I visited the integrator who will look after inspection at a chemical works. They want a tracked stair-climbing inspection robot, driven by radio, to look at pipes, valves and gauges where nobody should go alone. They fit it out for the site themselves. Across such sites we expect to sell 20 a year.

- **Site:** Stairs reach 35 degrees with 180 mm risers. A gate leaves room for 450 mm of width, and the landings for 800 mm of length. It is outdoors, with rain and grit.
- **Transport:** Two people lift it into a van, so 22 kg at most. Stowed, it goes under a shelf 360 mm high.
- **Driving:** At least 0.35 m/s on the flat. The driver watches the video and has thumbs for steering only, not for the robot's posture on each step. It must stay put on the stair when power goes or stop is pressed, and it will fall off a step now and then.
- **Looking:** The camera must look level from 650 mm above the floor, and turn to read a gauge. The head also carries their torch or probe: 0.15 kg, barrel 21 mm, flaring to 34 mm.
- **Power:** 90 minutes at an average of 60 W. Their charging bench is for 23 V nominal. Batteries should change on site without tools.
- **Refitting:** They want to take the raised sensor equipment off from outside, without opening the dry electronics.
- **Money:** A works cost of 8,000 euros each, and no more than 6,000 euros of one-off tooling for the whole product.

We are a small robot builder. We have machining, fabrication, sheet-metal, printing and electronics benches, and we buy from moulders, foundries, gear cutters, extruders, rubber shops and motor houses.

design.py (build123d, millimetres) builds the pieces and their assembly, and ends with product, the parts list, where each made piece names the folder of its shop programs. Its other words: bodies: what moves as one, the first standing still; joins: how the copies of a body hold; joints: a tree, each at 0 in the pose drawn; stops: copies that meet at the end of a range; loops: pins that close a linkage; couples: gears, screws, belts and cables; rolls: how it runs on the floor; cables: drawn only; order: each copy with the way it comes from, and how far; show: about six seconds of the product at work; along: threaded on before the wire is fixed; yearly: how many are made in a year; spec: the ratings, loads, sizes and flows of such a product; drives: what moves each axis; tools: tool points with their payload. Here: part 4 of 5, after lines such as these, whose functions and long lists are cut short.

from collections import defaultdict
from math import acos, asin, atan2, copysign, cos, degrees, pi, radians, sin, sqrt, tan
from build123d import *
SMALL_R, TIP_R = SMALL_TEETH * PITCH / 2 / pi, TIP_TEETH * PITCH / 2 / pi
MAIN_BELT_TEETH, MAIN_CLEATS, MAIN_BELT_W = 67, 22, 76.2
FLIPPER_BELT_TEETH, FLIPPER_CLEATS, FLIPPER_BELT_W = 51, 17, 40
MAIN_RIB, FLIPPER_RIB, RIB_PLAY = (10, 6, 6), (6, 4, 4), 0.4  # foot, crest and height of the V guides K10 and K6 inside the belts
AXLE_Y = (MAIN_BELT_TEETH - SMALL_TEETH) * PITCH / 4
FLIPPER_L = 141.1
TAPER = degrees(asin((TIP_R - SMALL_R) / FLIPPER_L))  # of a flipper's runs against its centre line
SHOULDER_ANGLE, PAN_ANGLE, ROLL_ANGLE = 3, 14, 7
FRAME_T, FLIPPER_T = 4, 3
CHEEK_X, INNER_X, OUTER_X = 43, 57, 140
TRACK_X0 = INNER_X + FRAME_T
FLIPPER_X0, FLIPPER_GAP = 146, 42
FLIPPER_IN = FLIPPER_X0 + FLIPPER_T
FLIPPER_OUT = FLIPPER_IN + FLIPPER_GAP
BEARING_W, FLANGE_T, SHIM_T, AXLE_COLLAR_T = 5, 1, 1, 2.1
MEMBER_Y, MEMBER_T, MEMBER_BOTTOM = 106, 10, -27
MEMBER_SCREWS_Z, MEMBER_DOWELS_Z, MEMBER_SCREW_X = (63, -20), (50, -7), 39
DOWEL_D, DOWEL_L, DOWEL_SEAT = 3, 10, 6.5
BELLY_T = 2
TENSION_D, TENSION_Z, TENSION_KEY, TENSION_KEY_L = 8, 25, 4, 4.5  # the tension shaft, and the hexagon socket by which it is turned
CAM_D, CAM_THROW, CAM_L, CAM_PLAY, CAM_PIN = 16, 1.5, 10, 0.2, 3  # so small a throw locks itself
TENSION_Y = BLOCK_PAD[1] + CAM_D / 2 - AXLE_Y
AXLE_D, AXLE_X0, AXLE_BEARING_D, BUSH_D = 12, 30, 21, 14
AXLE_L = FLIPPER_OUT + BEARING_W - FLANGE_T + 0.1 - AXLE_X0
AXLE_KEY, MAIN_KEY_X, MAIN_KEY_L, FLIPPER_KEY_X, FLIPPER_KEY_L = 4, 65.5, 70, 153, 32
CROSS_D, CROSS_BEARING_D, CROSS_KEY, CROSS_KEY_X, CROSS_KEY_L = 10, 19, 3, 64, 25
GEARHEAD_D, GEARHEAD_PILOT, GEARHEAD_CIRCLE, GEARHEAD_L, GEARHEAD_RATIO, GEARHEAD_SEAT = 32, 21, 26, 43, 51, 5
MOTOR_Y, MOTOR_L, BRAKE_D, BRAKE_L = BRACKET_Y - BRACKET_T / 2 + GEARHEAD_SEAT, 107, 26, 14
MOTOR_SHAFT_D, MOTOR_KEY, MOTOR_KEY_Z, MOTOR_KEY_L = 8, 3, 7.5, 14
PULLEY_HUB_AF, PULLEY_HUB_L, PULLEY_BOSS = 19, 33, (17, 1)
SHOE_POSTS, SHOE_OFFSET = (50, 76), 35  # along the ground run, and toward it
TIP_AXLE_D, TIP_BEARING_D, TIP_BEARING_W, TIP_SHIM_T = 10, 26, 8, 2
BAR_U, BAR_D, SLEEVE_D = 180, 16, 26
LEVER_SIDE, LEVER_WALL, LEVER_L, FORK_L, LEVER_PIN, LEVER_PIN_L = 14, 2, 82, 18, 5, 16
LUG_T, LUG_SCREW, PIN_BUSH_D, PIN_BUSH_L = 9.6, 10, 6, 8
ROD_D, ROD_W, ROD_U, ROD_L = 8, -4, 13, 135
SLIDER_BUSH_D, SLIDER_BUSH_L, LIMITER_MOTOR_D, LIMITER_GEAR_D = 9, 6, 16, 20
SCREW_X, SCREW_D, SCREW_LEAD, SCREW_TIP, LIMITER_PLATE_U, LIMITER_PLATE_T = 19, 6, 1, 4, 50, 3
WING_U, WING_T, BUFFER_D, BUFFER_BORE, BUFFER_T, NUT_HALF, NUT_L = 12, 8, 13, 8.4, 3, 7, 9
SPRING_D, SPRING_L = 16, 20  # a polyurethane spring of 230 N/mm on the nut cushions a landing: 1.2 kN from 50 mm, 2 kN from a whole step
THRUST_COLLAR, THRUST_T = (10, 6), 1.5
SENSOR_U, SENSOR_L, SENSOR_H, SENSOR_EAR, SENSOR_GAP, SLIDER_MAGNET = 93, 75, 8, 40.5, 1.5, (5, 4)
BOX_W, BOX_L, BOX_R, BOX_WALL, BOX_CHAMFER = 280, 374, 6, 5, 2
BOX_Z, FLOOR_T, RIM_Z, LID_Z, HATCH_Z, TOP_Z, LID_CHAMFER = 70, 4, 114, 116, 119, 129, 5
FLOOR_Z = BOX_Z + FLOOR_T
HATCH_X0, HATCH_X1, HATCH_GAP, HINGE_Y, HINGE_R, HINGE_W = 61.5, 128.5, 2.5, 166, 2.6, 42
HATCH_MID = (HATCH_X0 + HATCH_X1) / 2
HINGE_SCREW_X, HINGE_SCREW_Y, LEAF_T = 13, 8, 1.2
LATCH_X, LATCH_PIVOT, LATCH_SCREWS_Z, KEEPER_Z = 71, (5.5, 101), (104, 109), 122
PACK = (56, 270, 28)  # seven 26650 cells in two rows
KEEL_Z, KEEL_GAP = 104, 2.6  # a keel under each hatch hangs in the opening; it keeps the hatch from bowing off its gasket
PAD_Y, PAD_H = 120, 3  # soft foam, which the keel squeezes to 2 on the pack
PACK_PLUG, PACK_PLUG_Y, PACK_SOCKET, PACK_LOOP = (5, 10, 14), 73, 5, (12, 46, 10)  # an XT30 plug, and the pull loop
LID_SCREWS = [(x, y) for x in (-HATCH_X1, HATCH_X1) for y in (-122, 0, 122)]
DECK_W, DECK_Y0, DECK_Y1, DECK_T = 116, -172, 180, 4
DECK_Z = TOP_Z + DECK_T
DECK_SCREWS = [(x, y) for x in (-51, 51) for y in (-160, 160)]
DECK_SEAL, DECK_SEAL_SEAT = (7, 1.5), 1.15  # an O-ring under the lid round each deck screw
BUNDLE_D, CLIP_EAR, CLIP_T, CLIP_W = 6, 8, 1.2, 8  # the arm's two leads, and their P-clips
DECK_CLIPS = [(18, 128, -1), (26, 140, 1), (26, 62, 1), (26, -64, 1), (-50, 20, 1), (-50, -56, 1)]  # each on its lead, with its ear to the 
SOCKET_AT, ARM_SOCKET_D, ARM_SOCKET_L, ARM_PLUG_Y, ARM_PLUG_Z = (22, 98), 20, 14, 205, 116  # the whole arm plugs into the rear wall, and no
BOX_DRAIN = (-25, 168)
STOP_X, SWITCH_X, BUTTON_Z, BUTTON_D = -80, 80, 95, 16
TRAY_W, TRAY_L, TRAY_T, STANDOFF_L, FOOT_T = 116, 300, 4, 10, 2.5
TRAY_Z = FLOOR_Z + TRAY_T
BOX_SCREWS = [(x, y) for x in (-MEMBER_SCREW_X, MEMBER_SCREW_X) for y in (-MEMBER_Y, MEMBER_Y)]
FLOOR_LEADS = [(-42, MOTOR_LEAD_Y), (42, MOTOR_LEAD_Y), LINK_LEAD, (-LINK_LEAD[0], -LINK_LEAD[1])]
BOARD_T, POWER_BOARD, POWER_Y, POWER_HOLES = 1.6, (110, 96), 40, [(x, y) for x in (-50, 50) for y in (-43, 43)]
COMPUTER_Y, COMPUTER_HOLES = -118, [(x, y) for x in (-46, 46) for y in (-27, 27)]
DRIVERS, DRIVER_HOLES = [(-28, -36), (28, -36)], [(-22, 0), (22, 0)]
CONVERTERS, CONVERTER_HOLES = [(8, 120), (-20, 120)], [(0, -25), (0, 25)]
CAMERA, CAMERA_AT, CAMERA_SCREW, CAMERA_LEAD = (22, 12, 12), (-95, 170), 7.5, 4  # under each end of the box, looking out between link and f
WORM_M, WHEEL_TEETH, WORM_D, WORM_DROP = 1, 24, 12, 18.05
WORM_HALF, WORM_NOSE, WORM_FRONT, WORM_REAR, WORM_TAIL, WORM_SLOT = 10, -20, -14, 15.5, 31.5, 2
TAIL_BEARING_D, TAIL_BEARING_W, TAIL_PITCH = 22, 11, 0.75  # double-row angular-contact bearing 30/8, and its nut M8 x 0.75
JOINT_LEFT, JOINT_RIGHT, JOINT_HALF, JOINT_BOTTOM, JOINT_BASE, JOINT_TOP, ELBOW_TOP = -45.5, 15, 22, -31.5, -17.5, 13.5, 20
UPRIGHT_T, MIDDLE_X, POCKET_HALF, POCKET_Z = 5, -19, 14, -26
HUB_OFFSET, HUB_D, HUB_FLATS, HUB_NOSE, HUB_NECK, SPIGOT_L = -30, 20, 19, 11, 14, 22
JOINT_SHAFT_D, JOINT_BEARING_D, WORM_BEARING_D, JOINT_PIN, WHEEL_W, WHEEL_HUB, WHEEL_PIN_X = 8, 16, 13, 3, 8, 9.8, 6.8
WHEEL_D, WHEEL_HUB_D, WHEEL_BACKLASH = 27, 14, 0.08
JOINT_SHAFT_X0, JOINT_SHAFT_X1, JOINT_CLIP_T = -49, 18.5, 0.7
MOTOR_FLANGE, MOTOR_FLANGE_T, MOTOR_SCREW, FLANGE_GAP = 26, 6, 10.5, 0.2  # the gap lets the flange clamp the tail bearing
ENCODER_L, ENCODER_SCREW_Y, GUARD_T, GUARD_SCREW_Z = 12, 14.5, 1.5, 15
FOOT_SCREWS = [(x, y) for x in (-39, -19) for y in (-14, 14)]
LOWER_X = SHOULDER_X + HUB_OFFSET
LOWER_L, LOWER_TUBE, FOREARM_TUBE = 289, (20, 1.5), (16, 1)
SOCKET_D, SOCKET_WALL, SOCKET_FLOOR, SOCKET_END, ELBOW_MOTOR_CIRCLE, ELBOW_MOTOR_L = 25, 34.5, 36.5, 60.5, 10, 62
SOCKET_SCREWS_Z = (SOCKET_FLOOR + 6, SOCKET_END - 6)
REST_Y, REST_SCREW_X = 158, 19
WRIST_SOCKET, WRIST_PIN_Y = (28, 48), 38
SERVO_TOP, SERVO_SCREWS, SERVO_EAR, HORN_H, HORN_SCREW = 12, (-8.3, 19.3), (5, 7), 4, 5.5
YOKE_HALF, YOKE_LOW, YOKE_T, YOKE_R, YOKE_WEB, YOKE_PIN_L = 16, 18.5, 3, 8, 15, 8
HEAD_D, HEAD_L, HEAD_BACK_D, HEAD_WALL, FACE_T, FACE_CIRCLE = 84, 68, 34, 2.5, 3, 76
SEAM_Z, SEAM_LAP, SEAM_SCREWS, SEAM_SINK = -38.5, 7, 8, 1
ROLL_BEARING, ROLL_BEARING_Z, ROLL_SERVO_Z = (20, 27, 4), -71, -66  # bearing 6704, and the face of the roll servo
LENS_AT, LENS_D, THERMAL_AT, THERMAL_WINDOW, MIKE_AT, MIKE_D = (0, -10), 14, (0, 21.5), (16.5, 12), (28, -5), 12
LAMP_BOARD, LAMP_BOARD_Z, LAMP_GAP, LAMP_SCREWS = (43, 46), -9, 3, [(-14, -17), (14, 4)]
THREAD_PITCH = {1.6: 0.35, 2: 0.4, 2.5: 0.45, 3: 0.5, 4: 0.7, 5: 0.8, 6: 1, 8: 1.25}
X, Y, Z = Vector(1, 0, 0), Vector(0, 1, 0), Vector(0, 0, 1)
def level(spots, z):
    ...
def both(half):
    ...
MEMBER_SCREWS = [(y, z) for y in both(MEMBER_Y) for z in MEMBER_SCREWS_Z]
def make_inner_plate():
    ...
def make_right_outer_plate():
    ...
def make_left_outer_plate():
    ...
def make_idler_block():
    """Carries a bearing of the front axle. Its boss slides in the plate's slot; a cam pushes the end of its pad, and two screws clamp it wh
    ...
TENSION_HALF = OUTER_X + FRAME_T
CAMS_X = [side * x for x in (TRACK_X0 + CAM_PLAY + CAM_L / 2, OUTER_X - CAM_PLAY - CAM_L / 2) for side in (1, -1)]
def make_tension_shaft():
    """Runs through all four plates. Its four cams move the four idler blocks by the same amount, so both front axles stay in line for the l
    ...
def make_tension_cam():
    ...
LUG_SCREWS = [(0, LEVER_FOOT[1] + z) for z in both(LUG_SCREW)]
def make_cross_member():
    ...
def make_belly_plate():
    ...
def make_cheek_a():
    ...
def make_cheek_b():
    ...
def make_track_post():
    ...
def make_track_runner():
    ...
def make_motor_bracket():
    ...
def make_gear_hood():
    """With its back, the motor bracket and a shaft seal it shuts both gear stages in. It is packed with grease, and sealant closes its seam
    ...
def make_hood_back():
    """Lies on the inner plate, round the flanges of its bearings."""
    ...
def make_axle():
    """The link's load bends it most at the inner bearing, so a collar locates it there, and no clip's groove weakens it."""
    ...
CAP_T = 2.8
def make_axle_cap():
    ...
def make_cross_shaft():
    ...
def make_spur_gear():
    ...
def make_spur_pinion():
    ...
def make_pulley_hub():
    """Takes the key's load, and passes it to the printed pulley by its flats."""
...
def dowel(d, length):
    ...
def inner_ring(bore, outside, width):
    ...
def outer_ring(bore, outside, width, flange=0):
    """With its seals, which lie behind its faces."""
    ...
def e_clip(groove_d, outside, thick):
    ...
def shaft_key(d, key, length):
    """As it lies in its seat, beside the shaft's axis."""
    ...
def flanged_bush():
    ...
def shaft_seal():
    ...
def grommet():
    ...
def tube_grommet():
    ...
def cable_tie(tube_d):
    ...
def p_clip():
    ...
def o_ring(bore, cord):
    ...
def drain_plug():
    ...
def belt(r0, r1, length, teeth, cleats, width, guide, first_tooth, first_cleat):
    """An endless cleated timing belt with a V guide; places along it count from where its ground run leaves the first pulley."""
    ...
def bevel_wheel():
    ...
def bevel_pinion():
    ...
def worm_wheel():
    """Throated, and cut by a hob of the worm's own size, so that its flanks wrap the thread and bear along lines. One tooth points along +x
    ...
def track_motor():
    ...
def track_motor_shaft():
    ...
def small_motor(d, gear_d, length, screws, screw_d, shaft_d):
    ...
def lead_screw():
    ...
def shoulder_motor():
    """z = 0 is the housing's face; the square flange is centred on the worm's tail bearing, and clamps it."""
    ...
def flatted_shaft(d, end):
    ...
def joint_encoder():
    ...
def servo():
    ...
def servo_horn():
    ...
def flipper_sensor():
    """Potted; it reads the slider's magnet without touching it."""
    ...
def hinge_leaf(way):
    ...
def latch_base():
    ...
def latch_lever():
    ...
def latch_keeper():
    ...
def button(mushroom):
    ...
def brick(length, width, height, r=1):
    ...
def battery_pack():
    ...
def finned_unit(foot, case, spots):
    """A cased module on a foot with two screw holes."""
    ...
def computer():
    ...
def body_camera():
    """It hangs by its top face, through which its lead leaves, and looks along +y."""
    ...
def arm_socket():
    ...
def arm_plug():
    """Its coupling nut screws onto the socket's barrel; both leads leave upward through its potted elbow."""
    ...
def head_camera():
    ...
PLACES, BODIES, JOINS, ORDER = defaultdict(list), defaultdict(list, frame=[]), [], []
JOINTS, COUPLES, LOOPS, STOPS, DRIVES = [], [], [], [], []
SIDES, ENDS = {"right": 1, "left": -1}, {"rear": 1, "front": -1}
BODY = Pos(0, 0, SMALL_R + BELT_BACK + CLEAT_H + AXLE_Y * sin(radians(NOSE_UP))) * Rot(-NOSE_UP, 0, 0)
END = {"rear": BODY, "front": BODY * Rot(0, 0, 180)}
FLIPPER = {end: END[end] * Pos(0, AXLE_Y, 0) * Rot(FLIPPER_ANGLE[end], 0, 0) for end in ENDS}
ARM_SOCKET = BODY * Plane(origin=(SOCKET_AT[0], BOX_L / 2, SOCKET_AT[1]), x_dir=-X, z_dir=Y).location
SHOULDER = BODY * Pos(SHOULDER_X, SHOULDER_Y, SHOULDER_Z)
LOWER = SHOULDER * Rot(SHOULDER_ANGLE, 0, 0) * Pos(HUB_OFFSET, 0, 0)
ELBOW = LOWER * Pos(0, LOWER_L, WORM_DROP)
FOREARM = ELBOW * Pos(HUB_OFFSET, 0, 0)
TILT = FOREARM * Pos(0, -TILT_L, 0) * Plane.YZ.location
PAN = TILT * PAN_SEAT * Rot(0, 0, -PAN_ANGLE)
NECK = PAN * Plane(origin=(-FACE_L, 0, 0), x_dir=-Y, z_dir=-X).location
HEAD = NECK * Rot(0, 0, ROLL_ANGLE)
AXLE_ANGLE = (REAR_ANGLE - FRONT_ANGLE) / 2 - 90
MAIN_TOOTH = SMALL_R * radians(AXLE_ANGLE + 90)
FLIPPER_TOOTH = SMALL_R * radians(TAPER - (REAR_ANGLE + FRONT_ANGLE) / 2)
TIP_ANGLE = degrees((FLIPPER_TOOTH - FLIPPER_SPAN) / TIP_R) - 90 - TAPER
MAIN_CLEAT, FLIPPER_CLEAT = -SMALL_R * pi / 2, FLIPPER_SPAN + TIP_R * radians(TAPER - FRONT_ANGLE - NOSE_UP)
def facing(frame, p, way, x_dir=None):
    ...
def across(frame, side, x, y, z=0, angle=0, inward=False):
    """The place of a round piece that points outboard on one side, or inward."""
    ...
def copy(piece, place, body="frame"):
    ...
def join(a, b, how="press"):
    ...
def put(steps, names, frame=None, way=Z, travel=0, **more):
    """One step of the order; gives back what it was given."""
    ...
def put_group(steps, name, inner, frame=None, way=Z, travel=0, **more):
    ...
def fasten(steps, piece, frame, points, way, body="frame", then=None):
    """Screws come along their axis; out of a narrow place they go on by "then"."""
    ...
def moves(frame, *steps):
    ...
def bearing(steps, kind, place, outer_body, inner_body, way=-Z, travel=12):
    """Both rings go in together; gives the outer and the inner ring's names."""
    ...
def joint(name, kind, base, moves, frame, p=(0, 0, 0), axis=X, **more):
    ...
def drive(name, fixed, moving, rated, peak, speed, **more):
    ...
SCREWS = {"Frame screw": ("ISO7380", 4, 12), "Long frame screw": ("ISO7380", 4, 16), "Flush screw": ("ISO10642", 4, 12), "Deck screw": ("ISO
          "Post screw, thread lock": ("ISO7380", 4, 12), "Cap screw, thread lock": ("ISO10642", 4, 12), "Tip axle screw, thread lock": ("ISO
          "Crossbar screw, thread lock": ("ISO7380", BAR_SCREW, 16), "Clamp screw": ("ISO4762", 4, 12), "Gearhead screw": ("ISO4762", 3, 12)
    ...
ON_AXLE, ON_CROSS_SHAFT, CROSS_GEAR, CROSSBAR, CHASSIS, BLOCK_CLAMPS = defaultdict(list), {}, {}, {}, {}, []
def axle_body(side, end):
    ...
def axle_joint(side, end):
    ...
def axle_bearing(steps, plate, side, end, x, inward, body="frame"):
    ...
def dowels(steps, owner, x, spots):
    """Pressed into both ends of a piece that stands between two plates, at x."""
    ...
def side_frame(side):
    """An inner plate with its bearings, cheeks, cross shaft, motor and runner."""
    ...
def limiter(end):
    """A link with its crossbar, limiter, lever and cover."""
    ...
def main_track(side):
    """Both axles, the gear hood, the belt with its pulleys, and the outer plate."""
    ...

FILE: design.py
def flipper(side, end):
    frame, body, tip, turning = FLIPPER[end], f"{end} flippers", f"{end} {side} tip", axle_body(side, end)
    s, out, axle = SIDES[side] * ENDS[end], SIDES[side] * X, CHASSIS["axle", side, end]
    on_axle = lambda x: across(BODY, SIDES[side], x, ENDS[end] * AXLE_Y, angle=AXLE_ANGLE)
    on_tip = lambda x: across(frame, s, x, FLIPPER_L, angle=TIP_ANGLE)
    flat = lambda x0, x1, y=0, z=0, angle=0: across(frame, 1, min(s * x0, s * x1), y, z, angle)
    inside, wheel, outside = [], [], []

    put(ORDER, copy("Axle shim", on_axle(OUTER_X + FRAME_T), turning), BODY, out, 60)
    plate = put(inside, copy("Flipper plate", flat(FLIPPER_X0, FLIPPER_IN), body))
    axle_bearing(inside, plate, side, end, FLIPPER_IN + FLANGE_T, True, body)
    put(inside, [copy("Flipper post", across(frame, s, FLIPPER_IN, u, w), body) for u, w in FLIPPER_POSTS], BODY, out, 50)
    fasten(inside, "Post screw, thread lock", frame, [(s * FLIPPER_X0, u, w) for u, w in FLIPPER_POSTS], -s * X, body)
    put(inside, copy("Flipper shoe", flat(FLIPPER_IN, FLIPPER_OUT, *ground_run(sum(SHOE_POSTS) / 2, SHOE_OFFSET), -TAPER), body), BODY, out, 50)
    put_group(ORDER, f"{end} {side} inner plate", inside, BODY, out, 60)
    fasten(ORDER, "Crossbar screw, thread lock", frame, [(s * FLIPPER_IN, BAR_U, 0)], s * X, body)
    put(ORDER, copy("Axle shim", on_axle(FLIPPER_IN + FLANGE_T), turning), BODY, out, 60)
    join(put(ORDER, copy("Flipper key", on_axle(FLIPPER_KEY_X), turning), on_axle(0), X, 8), axle)

    pulley, pivot = put(wheel, [copy("Tip pulley", on_tip(FLIPPER_IN + TIP_SHIM_T), tip), copy("Pivot pulley", on_axle(FLIPPER_IN + FLANGE_T + SHIM_T), turning)])
    join(put(wheel, copy("Pulley hub", on_axle(FLIPPER_IN + FLANGE_T + SHIM_T + PIVOT_W - PULLEY_HUB_L), turning), BODY, out, 60), pivot, "glue")
    near = bearing(wheel, "Tip bearing", on_tip(FLIPPER_IN + TIP_SHIM_T), tip, body)
    spindle = put(wheel, copy("Tip axle", on_tip(FLIPPER_IN), body), BODY, out, 50)
    far = bearing(wheel, "Tip bearing", on_tip(FLIPPER_OUT - TIP_SHOULDER), tip, body, Z)
    for outer, inner in (near, far):
        join(outer, pulley)
        join(inner, spindle)
    put(wheel, copy("Tip shim", on_tip(FLIPPER_IN), body), BODY, -out, 6)
    put(wheel, copy("Tip shim", on_tip(FLIPPER_OUT - TIP_SHIM_T), body), BODY, out, 6)
    track = put(wheel, copy("Flipper belt", across(frame, 1, s * (FLIPPER_IN + FLIPPER_GAP / 2), 0), body), in_place="wound")
    put_group(ORDER, f"{end} {side} belt", wheel, BODY, out, 60)
    fasten(ORDER, "Tip axle screw, thread lock", frame, [(s * FLIPPER_X0, FLIPPER_L, 0)], -s * X, body)

    plate = put(outside, copy("Flipper plate", flat(FLIPPER_OUT, FLIPPER_OUT + FLIPPER_T), body))
    axle_bearing(outside, plate, side, end, FLIPPER_OUT - FLANGE_T, False, body)
    put_group(ORDER, f"{end} {side} outer plate", outside, BODY, out, 20)
    fasten(ORDER, "Post screw, thread lock", frame, [(s * (FLIPPER_OUT + FLIPPER_T), u, w) for u, w in FLIPPER_POSTS], s * X, body)
    fasten(ORDER, "Tip axle screw, thread lock", frame, [(s * (FLIPPER_OUT + FLIPPER_T), FLIPPER_L, 0)], s * X, body)
    put(ORDER, copy("Axle cap", on_axle(AXLE_X0 + AXLE_L), turning), BODY, out, 10)
    fasten(ORDER, "Cap screw, thread lock", on_axle(AXLE_X0 + AXLE_L), [(0, 0, CAP_T)], Z, turning)
    for inner in ON_AXLE[side, end]:
        join(inner, axle)
    joint(tip, "hinge", body, tip, on_tip(FLIPPER_IN + FLIPPER_GAP / 2), axis=SIDES[side] * Z)
    COUPLES.append({"follows": tip, "drive": axle_joint(side, end), "between": [pulley, pivot], "belt": track})


def tensioner():
    """The shaft through all four plates, and its cams at the middle of their throw."""
    on_shaft = lambda x, z=0, inward=False: across(BODY, 1, x, TENSION_Y, TENSION_Z + z, 90, inward)
    put(ORDER, copy("Tension shaft", on_shaft(0)), BODY, X, TENSION_HALF + TRACK_X0 + 5)
    for x in CAMS_X:
        place = on_shaft(x, CAM_THROW, x > 0)
        cam = put(ORDER, copy("Tension cam", place), place, -Z, TENSION_HALF - abs(x) + CAM_L)
        join(put(ORDER, copy("Cam pin", facing(place, (-CAM_D / 2, 0, 0), X)), place, X, CAM_D + 2), cam)


def chassis():
    put_group(ORDER, "right side", side_frame("right"))
    for end in ENDS:
        steps, wall = [], facing(END[end], (0, MEMBER_Y, 0), -Y, X)
        dowels(steps, put(steps, copy("Cross member", wall)), both(INNER_X), [(ENDS[end] * MEMBER_Y, z) for z in MEMBER_DOWELS_Z])
        put_group(ORDER, f"{end} cross member", steps, BODY, -X, 30)
        fasten(ORDER, "Frame screw", BODY, [(TRACK_X0, ENDS[end] * MEMBER_Y, z) for z in MEMBER_SCREWS_Z], X)
    put_group(ORDER, "left side", side_frame("left"), BODY, -X, 40)
    fasten(ORDER, "Frame screw", BODY, [(-TRACK_X0, y, z) for y, z in MEMBER_SCREWS], -X)
    put(ORDER, copy("Belly plate", BODY * Pos(0, 0, MEMBER_BOTTOM - BELLY_T)), BODY, -Y, 290)
    fasten(ORDER, "Frame screw", BODY, level(BOX_SCREWS, MEMBER_BOTTOM - BELLY_T), -Z)
    tensioner()
    for end in ENDS:
        put_group(ORDER, f"{end} link", limiter(end), END[end], Y, 80)
        fasten(ORDER, "Long frame screw", END[end], [(x, MEMBER_Y - MEMBER_T / 2, z) for x, z in LUG_SCREWS], -Y, then=Z * 70)
    for side in SIDES:
        main_track(side)
    for place, spots in BLOCK_CLAMPS:  # a key in the tension shaft draws both belts taut; then both screws of each block are tightened
        fasten(ORDER, "Frame screw", place, spots, -Z)
    for side in SIDES:
        for end in ENDS:
            flipper(side, end)


def filled_box():
    steps, tray_steps = [], []
    box = put(steps, copy("Box", BODY))
    for name in put(steps, [copy("Grommet", BODY * Pos(x, y, BOX_Z)) for x, y in FLOOR_LEADS], BODY, -Z, 10):
        join(name, box, "snap")
    put(steps, [copy("Body camera", END[end] * Pos(*CAMERA_AT, BOX_Z)) for end in ENDS], BODY, -Z, 15)  # bedded in silicone
    fasten(steps, "Gearhead screw", BODY, level(CAMERA_SCREWS, FLOOR_Z), Z)
    for side, s in SIDES.items():
        place = BODY * Pos(s * LATCH_X, FRONT_Y, 0)
        base, lever = put(steps, [copy("Latch base", place), copy("Latch lever", place, f"{side} latch")], BODY, -Y, 15)
        joint(f"{side} latch", "hinge", "frame", f"{side} latch", place, (0, -LATCH_PIVOT[0], LATCH_PIVOT[1]), range=[0, 45], holds_by=[lever, base])
    fasten(steps, "Latch screw", BODY, [(x, y + BOX_WALL, z) for x, y, z in LATCH_SCREWS], Y)
    for piece, x in (("Stop button", STOP_X), ("Main switch", SWITCH_X)):
        put(steps, copy(piece, facing(BODY, (x, BOX_L / 2, BUTTON_Z), Y)), BODY, Y, 35)
        put(steps, copy("Button nut", facing(BODY, (x, BOX_L / 2 - BOX_WALL, BUTTON_Z), -Y, X)), BODY, -Y, 28)
    put(steps, copy("Arm socket", ARM_SOCKET), BODY, Y, 20)
    put(steps, copy("Socket nut", ARM_SOCKET * Pos(0, 0, -BOX_WALL) * Rot(180, 0, 0)), BODY, -Y, 12)
    join(put(steps, copy("Drain plug", BODY * Pos(*BOX_DRAIN, BOX_Z)), BODY, -Z, 10), box, "snap")
    for piece, spot in (("Wireless adapter", (-103, -162)), ("Inertial unit", (103, -153))):
        join(put(steps, copy(piece, BODY * Pos(*spot, FLOOR_Z)), BODY, Z, 50), box, "glue")
    put_group(ORDER, "box", steps, BODY, Z, 80)

    tray = put(tray_steps, copy("Board tray", BODY * Pos(0, 0, FLOOR_Z)))
    for name in put(tray_steps, [copy("Standoff", BODY * Pos(x, y, FLOOR_Z)) for x, y in STANDOFFS], BODY, -Z, 15):
        join(name, tray)  # self-clinching
    put_group(ORDER, "tray", tray_steps, BODY, Z, 60)
    fasten(ORDER, "Long frame screw", BODY, level(BOX_SCREWS, TRAY_Z), Z)
    put(ORDER, [copy("Power board", BODY * Pos(0, POWER_Y, FLOOR_Z + STANDOFF_L)), copy("Computer", BODY * Pos(0, COMPUTER_Y, FLOOR_Z + STANDOFF_L)),
                *[copy("Servo driver", BODY * Pos(x, y, TRAY_Z)) for x, y in DRIVERS],
                *[copy(piece, BODY * Pos(x, y, TRAY_Z)) for piece, (x, y) in zip(("Logic converter", "Arm converter"), CONVERTERS)]], BODY, Z, 50)
    fasten(ORDER, "Board screw", BODY, level(STANDOFFS, FLOOR_Z + STANDOFF_L + BOARD_T) + level(TRAY_SCREWS, TRAY_Z + FOOT_T), Z)
    for piece, spots, z in (("Insert", DECK_SCREWS, LID_Z - DECK_SEAL_SEAT), ("Lid insert", LID_SCREWS, LID_Z)):
        for name in put(ORDER, [copy(piece, BODY * Pos(x, y, z)) for x, y in spots], BODY, Z, 15):
            join(name, box)  # knurled, and melted in
    put(ORDER, [copy("Deck screw seal", BODY * Pos(x, y, LID_Z - DECK_SEAL_SEAT / 2)) for x, y in DECK_SCREWS], BODY, Z, 10)
    join(put(ORDER, copy("Lid gasket", BODY * Pos(0, 0, RIM_Z)), BODY, Z, 30), box, "glue")
    put(ORDER, copy("Lid", BODY), BODY, Z, 30)
    fasten(ORDER, "Lid screw", BODY, level(LID_SCREWS, HATCH_Z), Z)
    for name in put(ORDER, [copy("Battery pack", BODY * Pos(s * HATCH_MID, 0, FLOOR_Z)) for s in SIDES.values()], BODY, Z, 60):
        join(name, box, "rests")
    for k, name in enumerate(put(ORDER, [copy("Pack plug", BODY * Pos(s * HATCH_MID, PACK_PLUG_Y, FLOOR_Z + PACK[2] - PACK_SOCKET)) for s in SIDES.values()], BODY, Z, 30), 1):
        join(name, f"Battery pack-{k}")  # held by its sprung contacts
    for side, s in SIDES.items():
        steps, body, axis = [], f"{side} hatch", BODY * Pos(s * HATCH_MID, HINGE_Y, TOP_Z + HINGE_R)
        flap = put(steps, copy(f"{side.capitalize()} hatch", BODY * Pos(s * HATCH_MID, 0, 0), body))
        for name in put(steps, [copy("Battery pad", BODY * Pos(s * HATCH_MID, y, KEEL_Z - PAD_H), body) for y in both(PAD_Y)], BODY, -Z, 10):
            join(name, flap, "glue")
        join(put(steps, copy("Hatch gasket", BODY * Pos(s * HATCH_MID, 0, GROOVE_Z - HATCH_GASKET_T), body), BODY, -Z, 35), flap, "glue")
        put(steps, copy("Latch keeper", BODY * Pos(s * LATCH_X, FRONT_Y, 0), body), BODY, -Y, 10)
        fasten(steps, "Tapping screw", BODY, [(s * LATCH_X, FRONT_Y - 1, KEEPER_Z)], -Y, body)
        put_group(ORDER, body, steps, BODY, Z, 40, aside={BODIES[f"{side} latch"][0]: moves(BODY, Y * -4)[0]})
        put(ORDER, [copy("Hinge fixed leaf", axis), copy("Hinge moving leaf", axis, body)], BODY, Z, 10)
        for way, owner in ((1, "frame"), (-1, body)):
            fasten(ORDER, "Tapping screw", BODY, level(hinge_screws(s * HATCH_MID, way), TOP_Z + LEAF_T), Z, owner)
        joint(body, "hinge", "frame", body, axis, axis=-X, range=[0, 170], holds_by="hand", after={f"{side} latch": 45, "elbow": 120, "shoulder": 100})


def worm_in_housing(steps, name, housing, frame, fixed, back, angle):
    """The worm of one arm joint on its bearings; gives its name and its place."""
    rotor, worm_steps = f"{name} worm", []
    line = facing(frame, (0, 0, -WORM_DROP), back * Y, Z) * Rot(0, 0, -angle * WHEEL_TEETH)
    worm = put(worm_steps, copy("Worm", line, rotor))
    for kind, z, way in (("Worm nose bearing", WORM_FRONT - BEARING_W, -Z), ("Worm tail bearing", WORM_REAR, Z)):
        outer, inner = bearing(worm_steps, kind, line * Pos(0, 0, z), fixed, rotor, way, 20)
        join(inner, worm)
    join(outer, housing)  # the tail bearing alone locates the worm
    put(worm_steps, copy("Worm nut, thread lock", line * Pos(0, 0, TAIL_END), rotor), line, Z, 8)
    put_group(steps, rotor, worm_steps, frame, back * Y, 50)
    joint(rotor, "hinge", fixed, rotor, line, axis=Z)
    return worm, line


def worm_joint(steps, name, housing, worm, frame, fixed, moving, angle, hub_steps, hub):
    """Wheel, link, bearings, shaft and encoder of one arm joint."""
    link = frame * Rot(angle, 0, 0)
    on_shaft = lambda x: across(link, 1, x, 0)
    wheel = put(steps, copy("Worm wheel", on_shaft(0), moving), frame, Z, 40)
    put(steps, copy("Wheel collar", on_shaft(0), moving), frame, -X, 45)
    put_group(steps, moving, hub_steps, frame, Z, 45)
    rings = [bearing(steps, "Joint bearing", place, fixed, moving) for place in (on_shaft(JOINT_LEFT - FLANGE_T), across(link, 1, JOINT_RIGHT + FLANGE_T, 0, inward=True))]
    shaft = put(steps, copy("Joint shaft", on_shaft(0), moving), frame, -X, 75)
    for outer, inner in rings:
        join(outer, housing)
        join(inner, shaft)
    for x in (JOINT_LEFT - FLANGE_T - JOINT_CLIP_T, JOINT_RIGHT + FLANGE_T):
        join(put(steps, copy("Joint clip", across(link, 1, x, 0, angle=-90), moving), link, Z, 20), shaft, "snap")
    join(put(steps, copy("Wheel pin", link * Pos(WHEEL_PIN_X, 0, -WHEEL_HUB_D / 2), moving), link, Z, 30), wheel)
    join(put(steps, copy("Hub pin", link * Pos(HUB_OFFSET, 0, -HUB_D / 2), moving), link, Z, 30), hub)
    holder = put(steps, copy("Magnet holder", on_shaft(JOINT_SHAFT_X1), moving), frame, X, 10)
    join(holder, shaft, "glue")
    join(put(steps, copy("Encoder magnet", on_shaft(JOINT_SHAFT_X1 + HOLDER_L - MAGNET[1]), moving), frame, X, 10), holder, "glue")
    put(steps, copy("Joint encoder", across(frame, 1, JOINT_RIGHT, 0), fixed), frame, X, 15)
    fasten(steps, "Small screw", frame, [(x + 2, y, z) for x, y, z in ENCODER_SCREWS], X, fixed)
    COUPLES.append({"follows": f"{name} worm", "drive": name, "ratio": -WHEEL_TEETH, "between": [worm, wheel]})


UNFOLDED = {"elbow": 60}  # the head is clear of the lid
SERVO_GIVES = (0.32, 0.65, 60)


def sensor_head():
    """The head with its roll bearing and servo, and the pan yoke behind it."""
    steps, face_steps = [], []
    shell = put(steps, copy("Head shell", HEAD, "head"))
    join(put(steps, copy("Insert", facing(HEAD, TORCH_SCREW, -X), "head"), HEAD, -X, 12), shell)
    fasten(steps, "Clamp screw", HEAD, [TORCH_SCREW], -X, "head")  # backed out to let the torch in, then turned onto its barrel
    outer, inner = bearing(steps, "Roll bearing", HEAD * Pos(0, 0, ROLL_BEARING_Z), "head", "neck")
    join(outer, shell, "glue")
    seat = lambda frame, x_dir: facing(frame, (0, 0, ROLL_SERVO_Z + SERVO_TOP), -Z, x_dir)
    case, horn = put(steps, [copy("Black servo", seat(HEAD, -X), "head"), copy("Black servo horn", seat(NECK, X), "neck")], HEAD, Z, 45)
    fasten(steps, "Tapping screw", HEAD, level(ROLL_SCREWS, ROLL_SERVO_Z + SERVO_EAR[1]), Z, "head")
    face = put(face_steps, copy("Head face", HEAD, "head"))
    put(face_steps, copy("Lamp board", HEAD * Pos(0, 0, -FACE_T - LAMP_GAP - BOARD_T), "head"), HEAD, -Z, 15)
    fasten(face_steps, "Tapping screw", HEAD, level(LAMP_SCREWS, -FACE_T - LAMP_GAP - BOARD_T), -Z, "head")
    for piece, place, way in (("Head camera", Pos(*LENS_AT, 0), Z), ("Thermal sensor", facing(Pos(), (THERMAL_AT[0], THERMAL_AT[1] + 1, -FACE_T), -Z, X), -Z),
                              ("Microphone", facing(Pos(), (*MIKE_AT, -FACE_T), -Z), -Z)):
        join(put(face_steps, copy(piece, HEAD * place, "head"), HEAD, way, 35), face, "glue")
    join(put(steps, copy("Gas sensor", facing(HEAD, (-5, 6.9, 21 - HEAD_L), Y, X), "head"), HEAD, Z, 70), shell, "glue")
    put(steps, copy("Head barrel", HEAD, "head"), HEAD, Z, 15)
    for way in SEAM_WAYS:
        fasten(steps, "Tapping screw", HEAD, [on_seam(way, HEAD_D / 2 - SEAM_SINK)], way, "head")
    put_group(steps, "face", face_steps, HEAD, Z, 35)
    fasten(steps, "Face screw", HEAD, level(FACE_SCREWS, 0), Z, "head")
    join(inner, put(steps, copy("Pan yoke", PAN, "neck"), PAN, X, 15), "glue")
    fasten(steps, "Latch screw", PAN, [(-YOKE_WEB, 0, z) for z in both(HORN_SCREW)], X, "neck")
    drive(joint("head roll", "hinge", "neck", "head", HEAD, (0, 0, -HEAD_L), Z, range=[-90 - ROLL_ANGLE, 90 - ROLL_ANGLE], after=UNFOLDED), horn, case, *SERVO_GIVES)
    return steps


def wrist_servo(steps, name, colour, seat, fork, fixed, moving, limits):
    case, horn = put(steps, [copy(f"{colour} servo", seat, fixed), copy(f"{colour} servo horn", fork, moving)], seat, Y, 20)
    fasten(steps, "Tapping screw", seat, [(x, 0, SERVO_TOP - SERVO_EAR[0]) for x in SERVO_SCREWS], Z, fixed)
    drive(joint(name, "hinge", fixed, moving, seat, axis=Z, range=limits, after=UNFOLDED), case, horn, *SERVO_GIVES)


def close_yoke(steps, fork, body, name):
    fasten(steps, "Small screw", fork, [(0, y, YOKE_HALF + YOKE_T) for y in both(HORN_SCREW)], Z, body)
    join(put(steps, copy("Yoke pin", fork * Pos(0, 0, -YOKE_LOW - YOKE_T), body), fork, -Z, 10), name)


def hub_in_tube(steps, place, body, piece, d):
    hub = put(steps, copy(piece, place, body), place, -Z, 30)
    fasten(steps, "Tube screw", place, [(0, d / 2, z) for z in TUBE_SCREWS_Z], Y, body)
    return hub


TIES = {"lower arm": ((66, 180), (130, 0), (190, 0)), "forearm": ((135, 0), (170, 0))}  # along the tube, and how far round from its right side the bundle lies


def arm():
    shoulder, deck_steps, fore, elbow, elbow_drive, tilt_steps, block_steps = ([] for _ in range(7))
    lower_line, fore_line = facing(LOWER, (0, 0, 0), Y, X), facing(FOREARM, (0, 0, 0), -Y, X)
    fore_tube = put(fore, copy("Forearm tube", fore_line, "forearm"))
    fore_hub = hub_in_tube(fore, fore_line, "forearm", "Elbow hub", FOREARM_TUBE[0])

    put(deck_steps, copy("Arm deck", BODY * Pos(0, 0, TOP_Z)))
    put(deck_steps, [copy("Lead clip", facing(BODY, (x, y, DECK_Z), Z, side * X)) for x, y, side in DECK_CLIPS], BODY, Z, 15)
    fasten(deck_steps, "Board screw", BODY, level(CLIP_SCREWS, DECK_Z + 2 * CLIP_T), Z)
    put(deck_steps, copy("Arm rest", BODY * Pos(LOWER_X, REST_Y, DECK_Z)), BODY, Z, 20)
    fasten(deck_steps, "Frame screw", BODY, level(REST_SCREWS, DECK_Z + REST_FOOT), Z)
    shoulder_housing = put(shoulder, copy("Shoulder housing", SHOULDER))
    shoulder_worm, line = worm_in_housing(shoulder, "shoulder", shoulder_housing, SHOULDER, "frame", 1, SHOULDER_ANGLE)
    case, output = put(shoulder, [copy("Shoulder motor", facing(SHOULDER, (0, JOINT_HALF, -WORM_DROP), Y, X)), copy("Shoulder motor shaft", line, "shoulder worm")], BODY, Y, 15)
    fasten(shoulder, "Flange screw", SHOULDER, flange_screws(JOINT_HALF + MOTOR_FLANGE_T), Y)
    put_group(deck_steps, "shoulder drive", shoulder, BODY, Z, 20)
    fasten(deck_steps, "Flush screw", SHOULDER, level(FOOT_SCREWS, JOINT_BOTTOM - DECK_T), -Z)
    put_group(ORDER, "deck", deck_steps, BODY, Z, 40)
    fasten(ORDER, "Deck screw", BODY, level(DECK_SCREWS, DECK_Z), Z)
    drive(joint("shoulder", "hinge", "frame", "lower arm", SHOULDER, range=[0, 170], after={"elbow": 150}), case, output, 6, 9, 30)  # to DIN 3996 the wheel's flanks then see 440 and 540 MPa, its roots 37 and 56

    housing = put(elbow, copy("Elbow housing", ELBOW, "lower arm"))
    worm, line = worm_in_housing(elbow, "elbow", housing, ELBOW, "lower arm", -1, 0)
    worm_joint(elbow, "elbow", housing, worm, ELBOW, "lower arm", "forearm", 0, fore, fore_hub)
    seat = facing(ELBOW, (0, 0, -WORM_DROP), -Y, X)
    socket = put(elbow_drive, copy("Elbow socket", seat, "lower arm"))
    case, output = put(elbow_drive, [copy("Elbow motor", facing(seat, (0, 0, SOCKET_FLOOR), -Z, X), "lower arm"), copy("Elbow motor shaft", line, "elbow worm")], seat, Z, 40)
    fasten(elbow_drive, "Elbow motor screw", seat, level(ELBOW_MOTOR_SCREWS, SOCKET_WALL), -Z, "lower arm")
    put_group(elbow, "elbow drive", elbow_drive, seat, Z, 15)
    fasten(elbow, "Flange screw", ELBOW, flange_screws(-JOINT_HALF - MOTOR_FLANGE_T), -Y, "lower arm")
    for end in (-1, 1):
        put(elbow, copy("Elbow guard", facing(ELBOW, ((MIDDLE_X + JOINT_RIGHT) / 2, end * JOINT_HALF, 0), end * Y, -end * X), "lower arm"), ELBOW, Z, 30)
        fasten(elbow, "Guard screw", ELBOW, [(x, end * (JOINT_HALF + GUARD_T), z) for x, z in GUARD_SCREWS], end * Y, "lower arm")
    lower_tube = put(elbow, copy("Lower tube", lower_line, "lower arm"), LOWER, -Y, 70)  # over the motor, whose wires are taken from the tube's open end to the grommet
    for side in (-1, 1):
        fasten(elbow, "Socket screw, thread lock", seat, [(0, side * SOCKET_D / 2, z) for z in SOCKET_SCREWS_Z], side * Y, "lower arm")
    join(put(elbow, copy("Tube grommet", facing(lower_line, (0, LOWER_TUBE[0] / 2, ELBOW_LEAD_Z), Y), "lower arm"), lower_line, Y, 8), lower_tube, "snap")
    lower_hub = hub_in_tube(elbow, lower_line, "lower arm", "Shoulder hub", LOWER_TUBE[0])
    worm_joint(ORDER, "shoulder", shoulder_housing, shoulder_worm, SHOULDER, "frame", "lower arm", SHOULDER_ANGLE, elbow, lower_hub)
    drive(joint("elbow", "hinge", "lower arm", "forearm", ELBOW, axis=-X, range=[0, 175]), case, output, 3, 4.5, 35)

    wrist = put(block_steps, copy("Wrist block", TILT, "forearm"))
    wrist_servo(block_steps, "head tilt", "Blue", TILT, TILT, "forearm", "wrist", [-90, 90])
    fork = put(tilt_steps, copy("Tilt yoke", TILT, "wrist"))
    wrist_servo(tilt_steps, "head pan", "Black", TILT * PAN_SEAT, PAN, "wrist", "neck", [PAN_ANGLE - 90, PAN_ANGLE + 90])
    put_group(block_steps, "tilt yoke", tilt_steps, TILT, -X, 30)
    close_yoke(block_steps, TILT, "wrist", fork)
    put_group(block_steps, "sensor head", sensor_head(), PAN, -X, 30)
    close_yoke(block_steps, PAN, "neck", "Pan yoke-1")
    put_group(ORDER, "wrist", block_steps, path=moves(FOREARM, Y * (WRIST_SOCKET[0] - WRIST_SOCKET[1] - 0.5), Z * 70))
    join(put(ORDER, copy("Wrist pin", facing(TILT, (WRIST_PIN_Y, -WRIST_SIDE / 2, 0), Y), "forearm"), TILT, Y, 30), wrist)
    for piece, place, body, tube in (("Lower tie", lower_line, "lower arm", lower_tube), ("Forearm tie", fore_line, "forearm", fore_tube)):
        for name in put(ORDER, [copy(piece, place * Pos(0, 0, z) * Rot(0, 0, turn), body) for z, turn in TIES[body]], in_place="tied"):
            join(name, tube, "tie")
    put(ORDER, copy("Arm plug", ARM_SOCKET), BODY, Y, 10)


chassis()
filled_box()
arm()


def copies(piece, shape):
    return [place * shape for place in PLACES[piece]]


if __name__ == "__main__":
    assembly = Compound(children=[
        *copies("Inner plate", make_inner_plate()),  # Inner plate
        *copies("Right outer plate", make_right_outer_plate()),  # Right outer plate
        *copies("Left outer plate", make_left_outer_plate()),  # Left outer plate
        *copies("Cross member", make_cross_member()),  # Cross member
        *copies("Belly plate", make_belly_plate()),  # Belly plate
        *copies("Cheek A", make_cheek_a()),  # Cheek A
        *copies("Cheek B", make_cheek_b()),  # Cheek B
        *copies("Track post", make_track_post()),  # Track post
        *copies("Track runner", make_track_runner()),  # Track runner
        *copies("Motor bracket", make_motor_bracket()),  # Motor bracket
        *copies("Gear hood", make_gear_hood()),  # Gear hood
        *copies("Axle", make_axle()),  # Axle
        *copies("Axle cap", make_axle_cap()),  # Axle cap
        *copies("Cross shaft", make_cross_shaft()),  # Cross shaft
        *copies("Spur gear", make_spur_gear()),  # Spur gear
        *copies("Spur pinion", make_spur_pinion()),  # Spur pinion
        *copies("Drive pulley", make_drive_pulley()),  # Drive pulley
        *copies("Idler pulley", make_idler_pulley()),  # Idler pulley
        *copies("Pivot pulley", make_pivot_pulley()),  # Pivot pulley
        *copies("Pulley hub", make_pulley_hub()),  # Pulley hub
        *copies("Tip pulley", make_tip_pulley()),  # Tip pulley
        *copies("Flipper plate", make_flipper_plate()),  # Flipper plate
        *copies("Flipper post", make_flipper_post()),  # Flipper post
        *copies("Flipper shoe", make_flipper_shoe()),  # Flipper shoe
        *copies("Tip axle", make_tip_axle()),  # Tip axle
        *copies("Crossbar", make_crossbar()),  # Crossbar
        *copies("Crossbar sleeve", make_crossbar_sleeve()),  # Crossbar sleeve
        *copies("Link", make_link()),  # Link
        *copies("Link cover", make_link_cover()),  # Link cover
        *copies("Lever", make_lever()),  # Lever
        *copies("Lever lug", make_lever_lug()),  # Lever lug
        *copies("Slider", make_slider()),  # Slider
        *copies("Limiter nut", make_limiter_nut()),  # Limiter nut
        *copies("Limiter plate", make_limiter_plate()),  # Limiter plate
        *copies("Box", make_box()),  # Box
        *copies("Lid gasket", make_lid_gasket()),  # Lid gasket
        *copies("Lid", make_lid()),  # Lid
        *copies("Right hatch", make_right_hatch()),  # Right hatch
        *copies("Left hatch", make_left_hatch()),  # Left hatch
        *copies("Board tray", make_board_tray()),  # Board tray
        *copies("Power board", make_power_board()),  # Power board
        *copies("Arm deck", make_arm_deck()),  # Arm deck
        *copies("Arm rest", make_arm_rest()),  # Arm rest
        *copies("Shoulder housing", make_shoulder_housing()),  # Shoulder housing
        *copies("Elbow housing", make_elbow_housing()),  # Elbow housing
        *copies("Elbow guard", make_elbow_guard()),  # Elbow guard
        *copies("Worm", make_worm()),  # Worm
        *copies("Wheel collar", make_wheel_collar()),  # Wheel collar
        *copies("Joint shaft", make_joint_shaft()),  # Joint shaft
        *copies("Shoulder hub", make_shoulder_hub()),  # Shoulder hub
        *copies("Elbow hub", make_elbow_hub()),  # Elbow hub
        *copies("Lower tube", make_lower_tube()),  # Lower tube
        *copies("Forearm tube", make_forearm_tube()),  # Forearm tube
        *copies("Elbow socket", make_elbow_socket()),  # Elbow socket
        *copies("Wrist block", make_wrist_block()),  # Wrist block
        *copies("Tilt yoke", make_tilt_yoke()),  # Tilt yoke
        *copies("Pan yoke", make_pan_yoke()),  # Pan yoke
        *copies("Head shell", make_head_shell()),  # Head shell
        *copies("Head face", make_head_face()),  # Head face
        *copies("Lamp board", make_lamp_board()),  # Lamp board
        *copies("Idler block", make_idler_block()),  # Idler block
        *copies("Hood back", make_hood_back()),  # Hood back
        *copies("Tension shaft", make_tension_shaft()),  # Tension shaft
        *copies("Tension cam", make_tension_cam()),  # Tension cam

        *copies("Thrust collar", make_thrust_collar()),  # Thrust collar
        *copies("Drop buffer", make_drop_buffer()),  # Drop buffer
        *copies("Hatch gasket", make_hatch_gasket()),  # Hatch gasket
        *copies("Magnet holder", make_magnet_holder()),  # Magnet holder
        *copies("Head barrel", make_head_barrel()),  # Head barrel
        *copies("Joint clip", e_clip(6, 12, JOINT_CLIP_T)),  # Joint clip
        *copies("Insert", ring(DECK_INSERT[0], 4, 8, -8)),  # Insert
        *copies("Lid insert", ring(LID_INSERT[0], 2, 4, -4)),  # Lid insert
        *copies("Frame dowel", dowel(DOWEL_D, DOWEL_L)),  # Frame dowel
        *copies("Worm nut, thread lock", hex_nut(JOINT_SHAFT_D, 13, 4)),  # Worm nut, thread lock
        *copies("Cam pin", dowel(CAM_PIN, CAM_D)),  # Cam pin
        *copies("Standoff", ring(4.2, 3, STANDOFF_L)),  # Standoff
        *copies("Lever pin", dowel(LEVER_PIN, LEVER_PIN_L)),  # Lever pin
        *copies("Guide rod", dowel(ROD_D, ROD_L)),  # Guide rod
        *copies("Wheel pin", dowel(JOINT_PIN, WHEEL_HUB_D)),  # Wheel pin
        *copies("Hub pin", dowel(JOINT_PIN, HUB_D)),  # Hub pin
        *copies("Wrist pin", dowel(JOINT_PIN, WRIST_SIDE)),  # Wrist pin
        *copies("Yoke pin", dowel(JOINT_PIN, YOKE_PIN_L)),  # Yoke pin
        *copies("Encoder magnet", dowel(*MAGNET)),  # Encoder magnet
        *copies("Axle shim", ring(18, AXLE_D + 0.05, SHIM_T)),  # Axle shim
        *copies("Tip shim", ring(16, TIP_AXLE_D + 0.05, TIP_SHIM_T)),  # Tip shim
        *copies("Pinion shim", ring(14, MOTOR_SHAFT_D + 0.05, SHIM_T)),  # Pinion shim
        *copies("Main key", shaft_key(AXLE_D, AXLE_KEY, MAIN_KEY_L)),  # Main key
        *copies("Flipper key", shaft_key(AXLE_D, AXLE_KEY, FLIPPER_KEY_L)),  # Flipper key
        *copies("Cross key", shaft_key(CROSS_D, CROSS_KEY, CROSS_KEY_L)),  # Cross key
        *copies("Motor key", shaft_key(MOTOR_SHAFT_D, MOTOR_KEY, MOTOR_KEY_L)),  # Motor key
        *copies("Link bush", flanged_bush()),  # Link bush
        *copies("Slider bush", ring(SLIDER_BUSH_D, ROD_D + 0.06, SLIDER_BUSH_L)),  # Slider bush
        *copies("Pin bush", ring(PIN_BUSH_D, LEVER_PIN + 0.05, PIN_BUSH_L)),  # Pin bush
        *copies("Shaft seal", shaft_seal()),  # Shaft seal
        *copies("Grommet", grommet()),  # Grommet
        *copies("Tube grommet", tube_grommet()),  # Tube grommet
        *copies("Buffer", ring(BUFFER_D, BUFFER_BORE, BUFFER_T)),  # Buffer
        *copies("Nut spring", ring(SPRING_D, SCREW_D + 0.5, SPRING_L)),  # Nut spring
        *copies("Thrust washer", ring(14, SCREW_TIP + 0.1, THRUST_T)),  # Thrust washer
        *copies("Lower tie", cable_tie(LOWER_TUBE[0])),  # Lower tie
        *copies("Forearm tie", cable_tie(FOREARM_TUBE[0])),  # Forearm tie
        *copies("Main belt", belt(SMALL_R, SMALL_R, 2 * AXLE_Y, MAIN_BELT_TEETH, MAIN_CLEATS, MAIN_BELT_W, MAIN_RIB, MAIN_TOOTH, MAIN_CLEAT)),  # Main belt
        *copies("Flipper belt", belt(SMALL_R, TIP_R, FLIPPER_L, FLIPPER_BELT_TEETH, FLIPPER_CLEATS, FLIPPER_BELT_W, FLIPPER_RIB, FLIPPER_TOOTH, FLIPPER_CLEAT)),  # Flipper belt
        *copies("Bevel wheel", bevel_wheel()),  # Bevel wheel
        *copies("Bevel pinion", bevel_pinion()),  # Bevel pinion
        *copies("Worm wheel", worm_wheel()),  # Worm wheel
        *copies("Track motor", track_motor()),  # Track motor
        *copies("Track motor shaft", track_motor_shaft()),  # Track motor shaft
        *copies("Track brake", ring(BRAKE_D, 0, BRAKE_L, -MOTOR_L - BRAKE_L)),  # Track brake
        *copies("Limiter motor", small_motor(LIMITER_MOTOR_D, LIMITER_GEAR_D, 60, LIMITER_SCREWS, 2, SCREW_D)),  # Limiter motor
        *copies("Lead screw", lead_screw()),  # Lead screw
        *copies("Shoulder motor", shoulder_motor()),  # Shoulder motor
        *copies("Shoulder motor shaft", flatted_shaft(6, JOINT_HALF + 20)),  # Shoulder motor shaft
        *copies("Elbow motor", small_motor(16, 16, ELBOW_MOTOR_L, ELBOW_MOTOR_SCREWS, 1.6, 4)),  # Elbow motor
        *copies("Elbow motor shaft", flatted_shaft(4, SOCKET_FLOOR + 6)),  # Elbow motor shaft
        *copies("Joint encoder", joint_encoder()),  # Joint encoder
        *copies("Blue servo", servo()),  # Blue servo
        *copies("Blue servo horn", servo_horn()),  # Blue servo horn
        *copies("Black servo", servo()),  # Black servo
        *copies("Black servo horn", servo_horn()),  # Black servo horn
        *copies("Flipper sensor", flipper_sensor()),  # Flipper sensor
        *copies("Slider magnet", dowel(*SLIDER_MAGNET)),  # Slider magnet
        *copies("Hinge fixed leaf", hinge_leaf(1)),  # Hinge fixed leaf
        *copies("Hinge moving leaf", hinge_leaf(-1)),  # Hinge moving leaf
        *copies("Latch base", latch_base()),  # Latch base
        *copies("Latch lever", latch_lever()),  # Latch lever
        *copies("Latch keeper", latch_keeper()),  # Latch keeper
        *copies("Stop button", button(True)),  # Stop button
        *copies("Main switch", button(False)),  # Main switch
        *copies("Button nut", hex_nut(BUTTON_D, 19, 3)),  # Button nut
        *copies("Battery pack", battery_pack()),  # Battery pack
        *copies("Pack plug", brick(*PACK_PLUG)),  # Pack plug
        *copies("Arm socket", arm_socket()),  # Arm socket
        *copies("Socket nut", hex_nut(ARM_SOCKET_D, 24, 3)),  # Socket nut
        *copies("Arm plug", arm_plug()),  # Arm plug
        *copies("Lead clip", p_clip()),  # Lead clip
        *copies("Deck screw seal", o_ring(*DECK_SEAL)),  # Deck screw seal
        *copies("Drain plug", drain_plug()),  # Drain plug
        *copies("Battery pad", brick(40, 30, PAD_H)),  # Battery pad
        *copies("Computer", computer()),  # Computer
        *copies("Wireless adapter", brick(46, 20, 9, 3)),  # Wireless adapter
        *copies("Inertial unit", brick(30, 24, 12, 2)),  # Inertial unit
        *copies("Servo driver", finned_unit((52, 44), (36, 44, 18), DRIVER_HOLES)),  # Servo driver
        *copies("Logic converter", finned_unit((25, 58), (25, 42, 16), CONVERTER_HOLES)),  # Logic converter
        *copies("Arm converter", finned_unit((25, 58), (25, 42, 16), CONVERTER_HOLES)),  # Arm converter
        *copies("Body camera", body_camera()),  # Body camera
        *copies("Head camera", head_camera()),  # Head camera
        *copies("Thermal sensor", brick(21, 16, 8)),  # Thermal sensor
        *copies("Microphone", ring(12.8, 0, 8)),  # Microphone
        *copies("Gas sensor", brick(20, 14, 9)),  # Gas sensor
        *copies("Axle bearing outer ring", outer_ring(AXLE_D, AXLE_BEARING_D, BEARING_W, 2)),  # Axle bearing outer ring
        *copies("Axle bearing inner ring", inner_ring(AXLE_D, AXLE_BEARING_D, BEARING_W)),  # Axle bearing inner ring
        *copies("Cross bearing outer ring", outer_ring(CROSS_D, CROSS_BEARING_D, BEARING_W, 2)),  # Cross bearing outer ring
        *copies("Cross bearing inner ring", inner_ring(CROSS_D, CROSS_BEARING_D, BEARING_W)),  # Cross bearing inner ring
        *copies("Joint bearing outer ring", outer_ring(JOINT_SHAFT_D, JOINT_BEARING_D, BEARING_W, 2)),  # Joint bearing outer ring
        *copies("Joint bearing inner ring", inner_ring(JOINT_SHAFT_D, JOINT_BEARING_D, BEARING_W)),  # Joint bearing inner ring
        *copies("Tip bearing outer ring", outer_ring(TIP_AXLE_D, TIP_BEARING_D, TIP_BEARING_W)),  # Tip bearing outer ring
        *copies("Tip bearing inner ring", inner_ring(TIP_AXLE_D, TIP_BEARING_D, TIP_BEARING_W)),  # Tip bearing inner ring
        *copies("Worm nose bearing outer ring", outer_ring(6, WORM_BEARING_D, BEARING_W)),  # Worm nose bearing outer ring
        *copies("Worm nose bearing inner ring", inner_ring(6, WORM_BEARING_D, BEARING_W)),  # Worm nose bearing inner ring
        *copies("Worm tail bearing outer ring", outer_ring(JOINT_SHAFT_D, TAIL_BEARING_D, TAIL_BEARING_W)),  # Worm tail bearing outer ring
        *copies("Worm tail bearing inner ring", inner_ring(JOINT_SHAFT_D, TAIL_BEARING_D, TAIL_BEARING_W)),  # Worm tail bearing inner ring
        *copies("Roll bearing outer ring", outer_ring(*ROLL_BEARING)),  # Roll bearing outer ring
        *copies("Roll bearing inner ring", inner_ring(*ROLL_BEARING)),  # Roll bearing inner ring
        *copies("Frame screw", screw(*SCREWS["Frame screw"])),  # Frame screw
        *copies("Long frame screw", screw(*SCREWS["Long frame screw"])),  # Long frame screw
        *copies("Flush screw", screw(*SCREWS["Flush screw"])),  # Flush screw
        *copies("Deck screw", screw(*SCREWS["Deck screw"])),  # Deck screw
        *copies("Post screw, thread lock", screw(*SCREWS["Post screw, thread lock"])),  # Post screw, thread lock
        *copies("Cap screw, thread lock", screw(*SCREWS["Cap screw, thread lock"])),  # Cap screw, thread lock
        *copies("Tip axle screw, thread lock", screw(*SCREWS["Tip axle screw, thread lock"])),  # Tip axle screw, thread lock
        *copies("Crossbar screw, thread lock", screw(*SCREWS["Crossbar screw, thread lock"])),  # Crossbar screw, thread lock
        *copies("Clamp screw", screw(*SCREWS["Clamp screw"])),  # Clamp screw
        *copies("Gearhead screw", screw(*SCREWS["Gearhead screw"])),  # Gearhead screw
        *copies("Tube screw", screw(*SCREWS["Tube screw"])),  # Tube screw
        *copies("Board screw", screw(*SCREWS["Board screw"])),  # Board screw
        *copies("Flange screw", screw(*SCREWS["Flange screw"])),  # Flange screw
        *copies("Guard screw", screw(*SCREWS["Guard screw"])),  # Guard screw
        *copies("Small screw", screw(*SCREWS["Small screw"])),  # Small screw
        *copies("Latch screw", screw(*SCREWS["Latch screw"])),  # Latch screw
        *copies("Elbow motor screw", screw(*SCREWS["Elbow motor screw"])),  # Elbow motor screw
        *copies("Tapping screw", screw(*SCREWS["Tapping screw"])),  # Tapping screw
        *copies("Face screw", screw(*SCREWS["Face screw"])),  # Face screw
        *copies("Set screw, thread lock", screw(*SCREWS["Set screw, thread lock"])),  # Set screw, thread lock
        *copies("Cover screw", screw(*SCREWS["Cover screw"])),  # Cover screw
        *copies("Socket screw, thread lock", screw(*SCREWS["Socket screw, thread lock"])),  # Socket screw, thread lock
        *copies("Lid screw", screw(*SCREWS["Lid screw"])),  # Lid screw
    ])

ALU, TUBE, STEEL, STAINLESS, BRASS, BRONZE = "aluminium 6061-T6", "aluminium 6063-T6", "steel C45", "stainless steel 303", "brass C360", "phosphor bronze"
ALLOY, CASE_STEEL, ASA, POM, RUBBER, FOAM, FR4 = "alloy steel 42CrMo4", "case-hardening steel 16MnCr5", "ASA", "acetal (POM)", "rubber EPDM", "foam", "FR4"
GREY, GREY_PAINT, BLACK, SLEEVE, BELT = "#55575f plastic", "#55575f paint", "#1b1a1c plastic", "#343233 rubber", "#36322f rubber"


def made(name, material, finish=None):
    return {name: {"folder": name.lower().replace(" ", "_"), "material": material, "finish": finish or material}}


def bought(name, what, finish, material, grams, **more):
    return {name: {"bought": what, "finish": finish, "material": material, "grams": grams, **more}}


def thread(d, start, way, length, male=False, pitch=None):
    return {"male": male, "d": d, "pitch": pitch or THREAD_PITCH[d], "from": list(start), "to": list(Vector(start) + way * length)}


def rings(kind, what, grams):
    return bought(f"{kind} outer ring", what, "steel", "steel", 0.7 * grams) | bought(f"{kind} inner ring", what, "steel", "steel", 0.3 * grams)


TRACK_MOTOR = (f"brushless gear motor 24 V 100 W, 0.12 N m at 8000 rpm, 30 x 64 four-pole, planetary gearhead 32 mm {GEARHEAD_RATIO}:1 for 8000 rpm and 8 N m, "
               "encoder 500 counts, spring-applied brake 24 V 0.1 N m")
LIMITER_MOTOR = "DC gear motor 16 mm 24 V 10 W, planetary 20 mm 83:1 for 0.8 N m and 1.1 peak, with suppression, encoder and lead screw M6x1"
SHOULDER_MOTOR = "DC gear motor 22 mm 24 V 20 W, planetary 62:1, square flange, with suppression"
ELBOW_MOTOR = "DC gear motor 16 mm 24 V 10 W, planetary 62:1, with suppression"
SERVO = "micro servo 6 V 0.65 N m, metal gears, potentiometer, aluminium horn"
LATCH, HINGE = "stainless toggle latch, 16 x 21", "stainless butt hinge 42 x 24"
HORN_THREADS = [thread(2, (0, y, YOKE_HALF), -Z, HORN_H - 1) for y in both(HORN_SCREW)]

PIECES = {
    **made("Inner plate", ALU, "#1c1c1e aluminium"), **made("Right outer plate", ALU), **made("Left outer plate", ALU), **made("Cross member", ALU, "black anodised"),
    **made("Belly plate", ALU, "black anodised"), **made("Cheek A", ASA, GREY), **made("Cheek B", ASA, GREY), **made("Track post", ALU),
    **made("Track runner", POM, "white plastic"), **made("Motor bracket", ALU), **made("Gear hood", ASA, BLACK), **made("Axle", STAINLESS),
    **made("Axle cap", STAINLESS), **made("Cross shaft", STAINLESS), **made("Spur gear", STEEL, "blackened steel"), **made("Spur pinion", STEEL, "blackened steel"),
    **made("Drive pulley", ASA, BLACK), **made("Idler pulley", ASA, BLACK), **made("Pivot pulley", ASA, BLACK), **made("Pulley hub", ALU),
    **made("Tip pulley", ASA, BLACK), **made("Flipper plate", ALU), **made("Flipper post", ALU), **made("Flipper shoe", ASA, BLACK), **made("Tip axle", STAINLESS),
    **made("Crossbar", ALU), **made("Crossbar sleeve", RUBBER, SLEEVE), **made("Link", ASA, GREY), **made("Link cover", ASA, GREY), **made("Lever", TUBE),
    **made("Lever lug", ALU, "black anodised"), **made("Slider", ALU), **made("Limiter nut", BRASS), **made("Limiter plate", ALU),
    **made("Box", ASA, GREY), **made("Lid gasket", FOAM, "black rubber"), **made("Lid", ASA, GREY), **made("Right hatch", ASA, GREY), **made("Left hatch", ASA, GREY),
    **made("Board tray", ALU), **made("Power board", FR4, "green plastic"), **made("Arm deck", ALU, GREY_PAINT), **made("Arm rest", ASA, BLACK),
    **made("Shoulder housing", ALU), **made("Elbow housing", ALU), **made("Elbow guard", ALU), **made("Worm", STEEL),
    **made("Wheel collar", ALU), **made("Joint shaft", ALLOY, "blackened steel"), **made("Shoulder hub", ALU), **made("Elbow hub", ALU), **made("Lower tube", TUBE),
    **made("Forearm tube", TUBE), **made("Elbow socket", ALU), **made("Wrist block", ASA, BLACK), **made("Tilt yoke", ASA, BLACK), **made("Pan yoke", ASA, BLACK),
    **made("Head shell", ASA, BLACK), **made("Head face", ASA, BLACK), **made("Lamp board", FR4, "green plastic"), **made("Idler block", ALU), **made("Hood back", ALU, "black anodised"),
    **made("Tension shaft", STAINLESS, "blackened steel"), **made("Hatch gasket", FOAM, "black rubber"), **made("Magnet holder", ALU), **made("Head barrel", ASA, BLACK),
    **made("Tension cam", BRASS), **made("Thrust collar", STAINLESS), **made("Drop buffer", "TPU", "black rubber"),
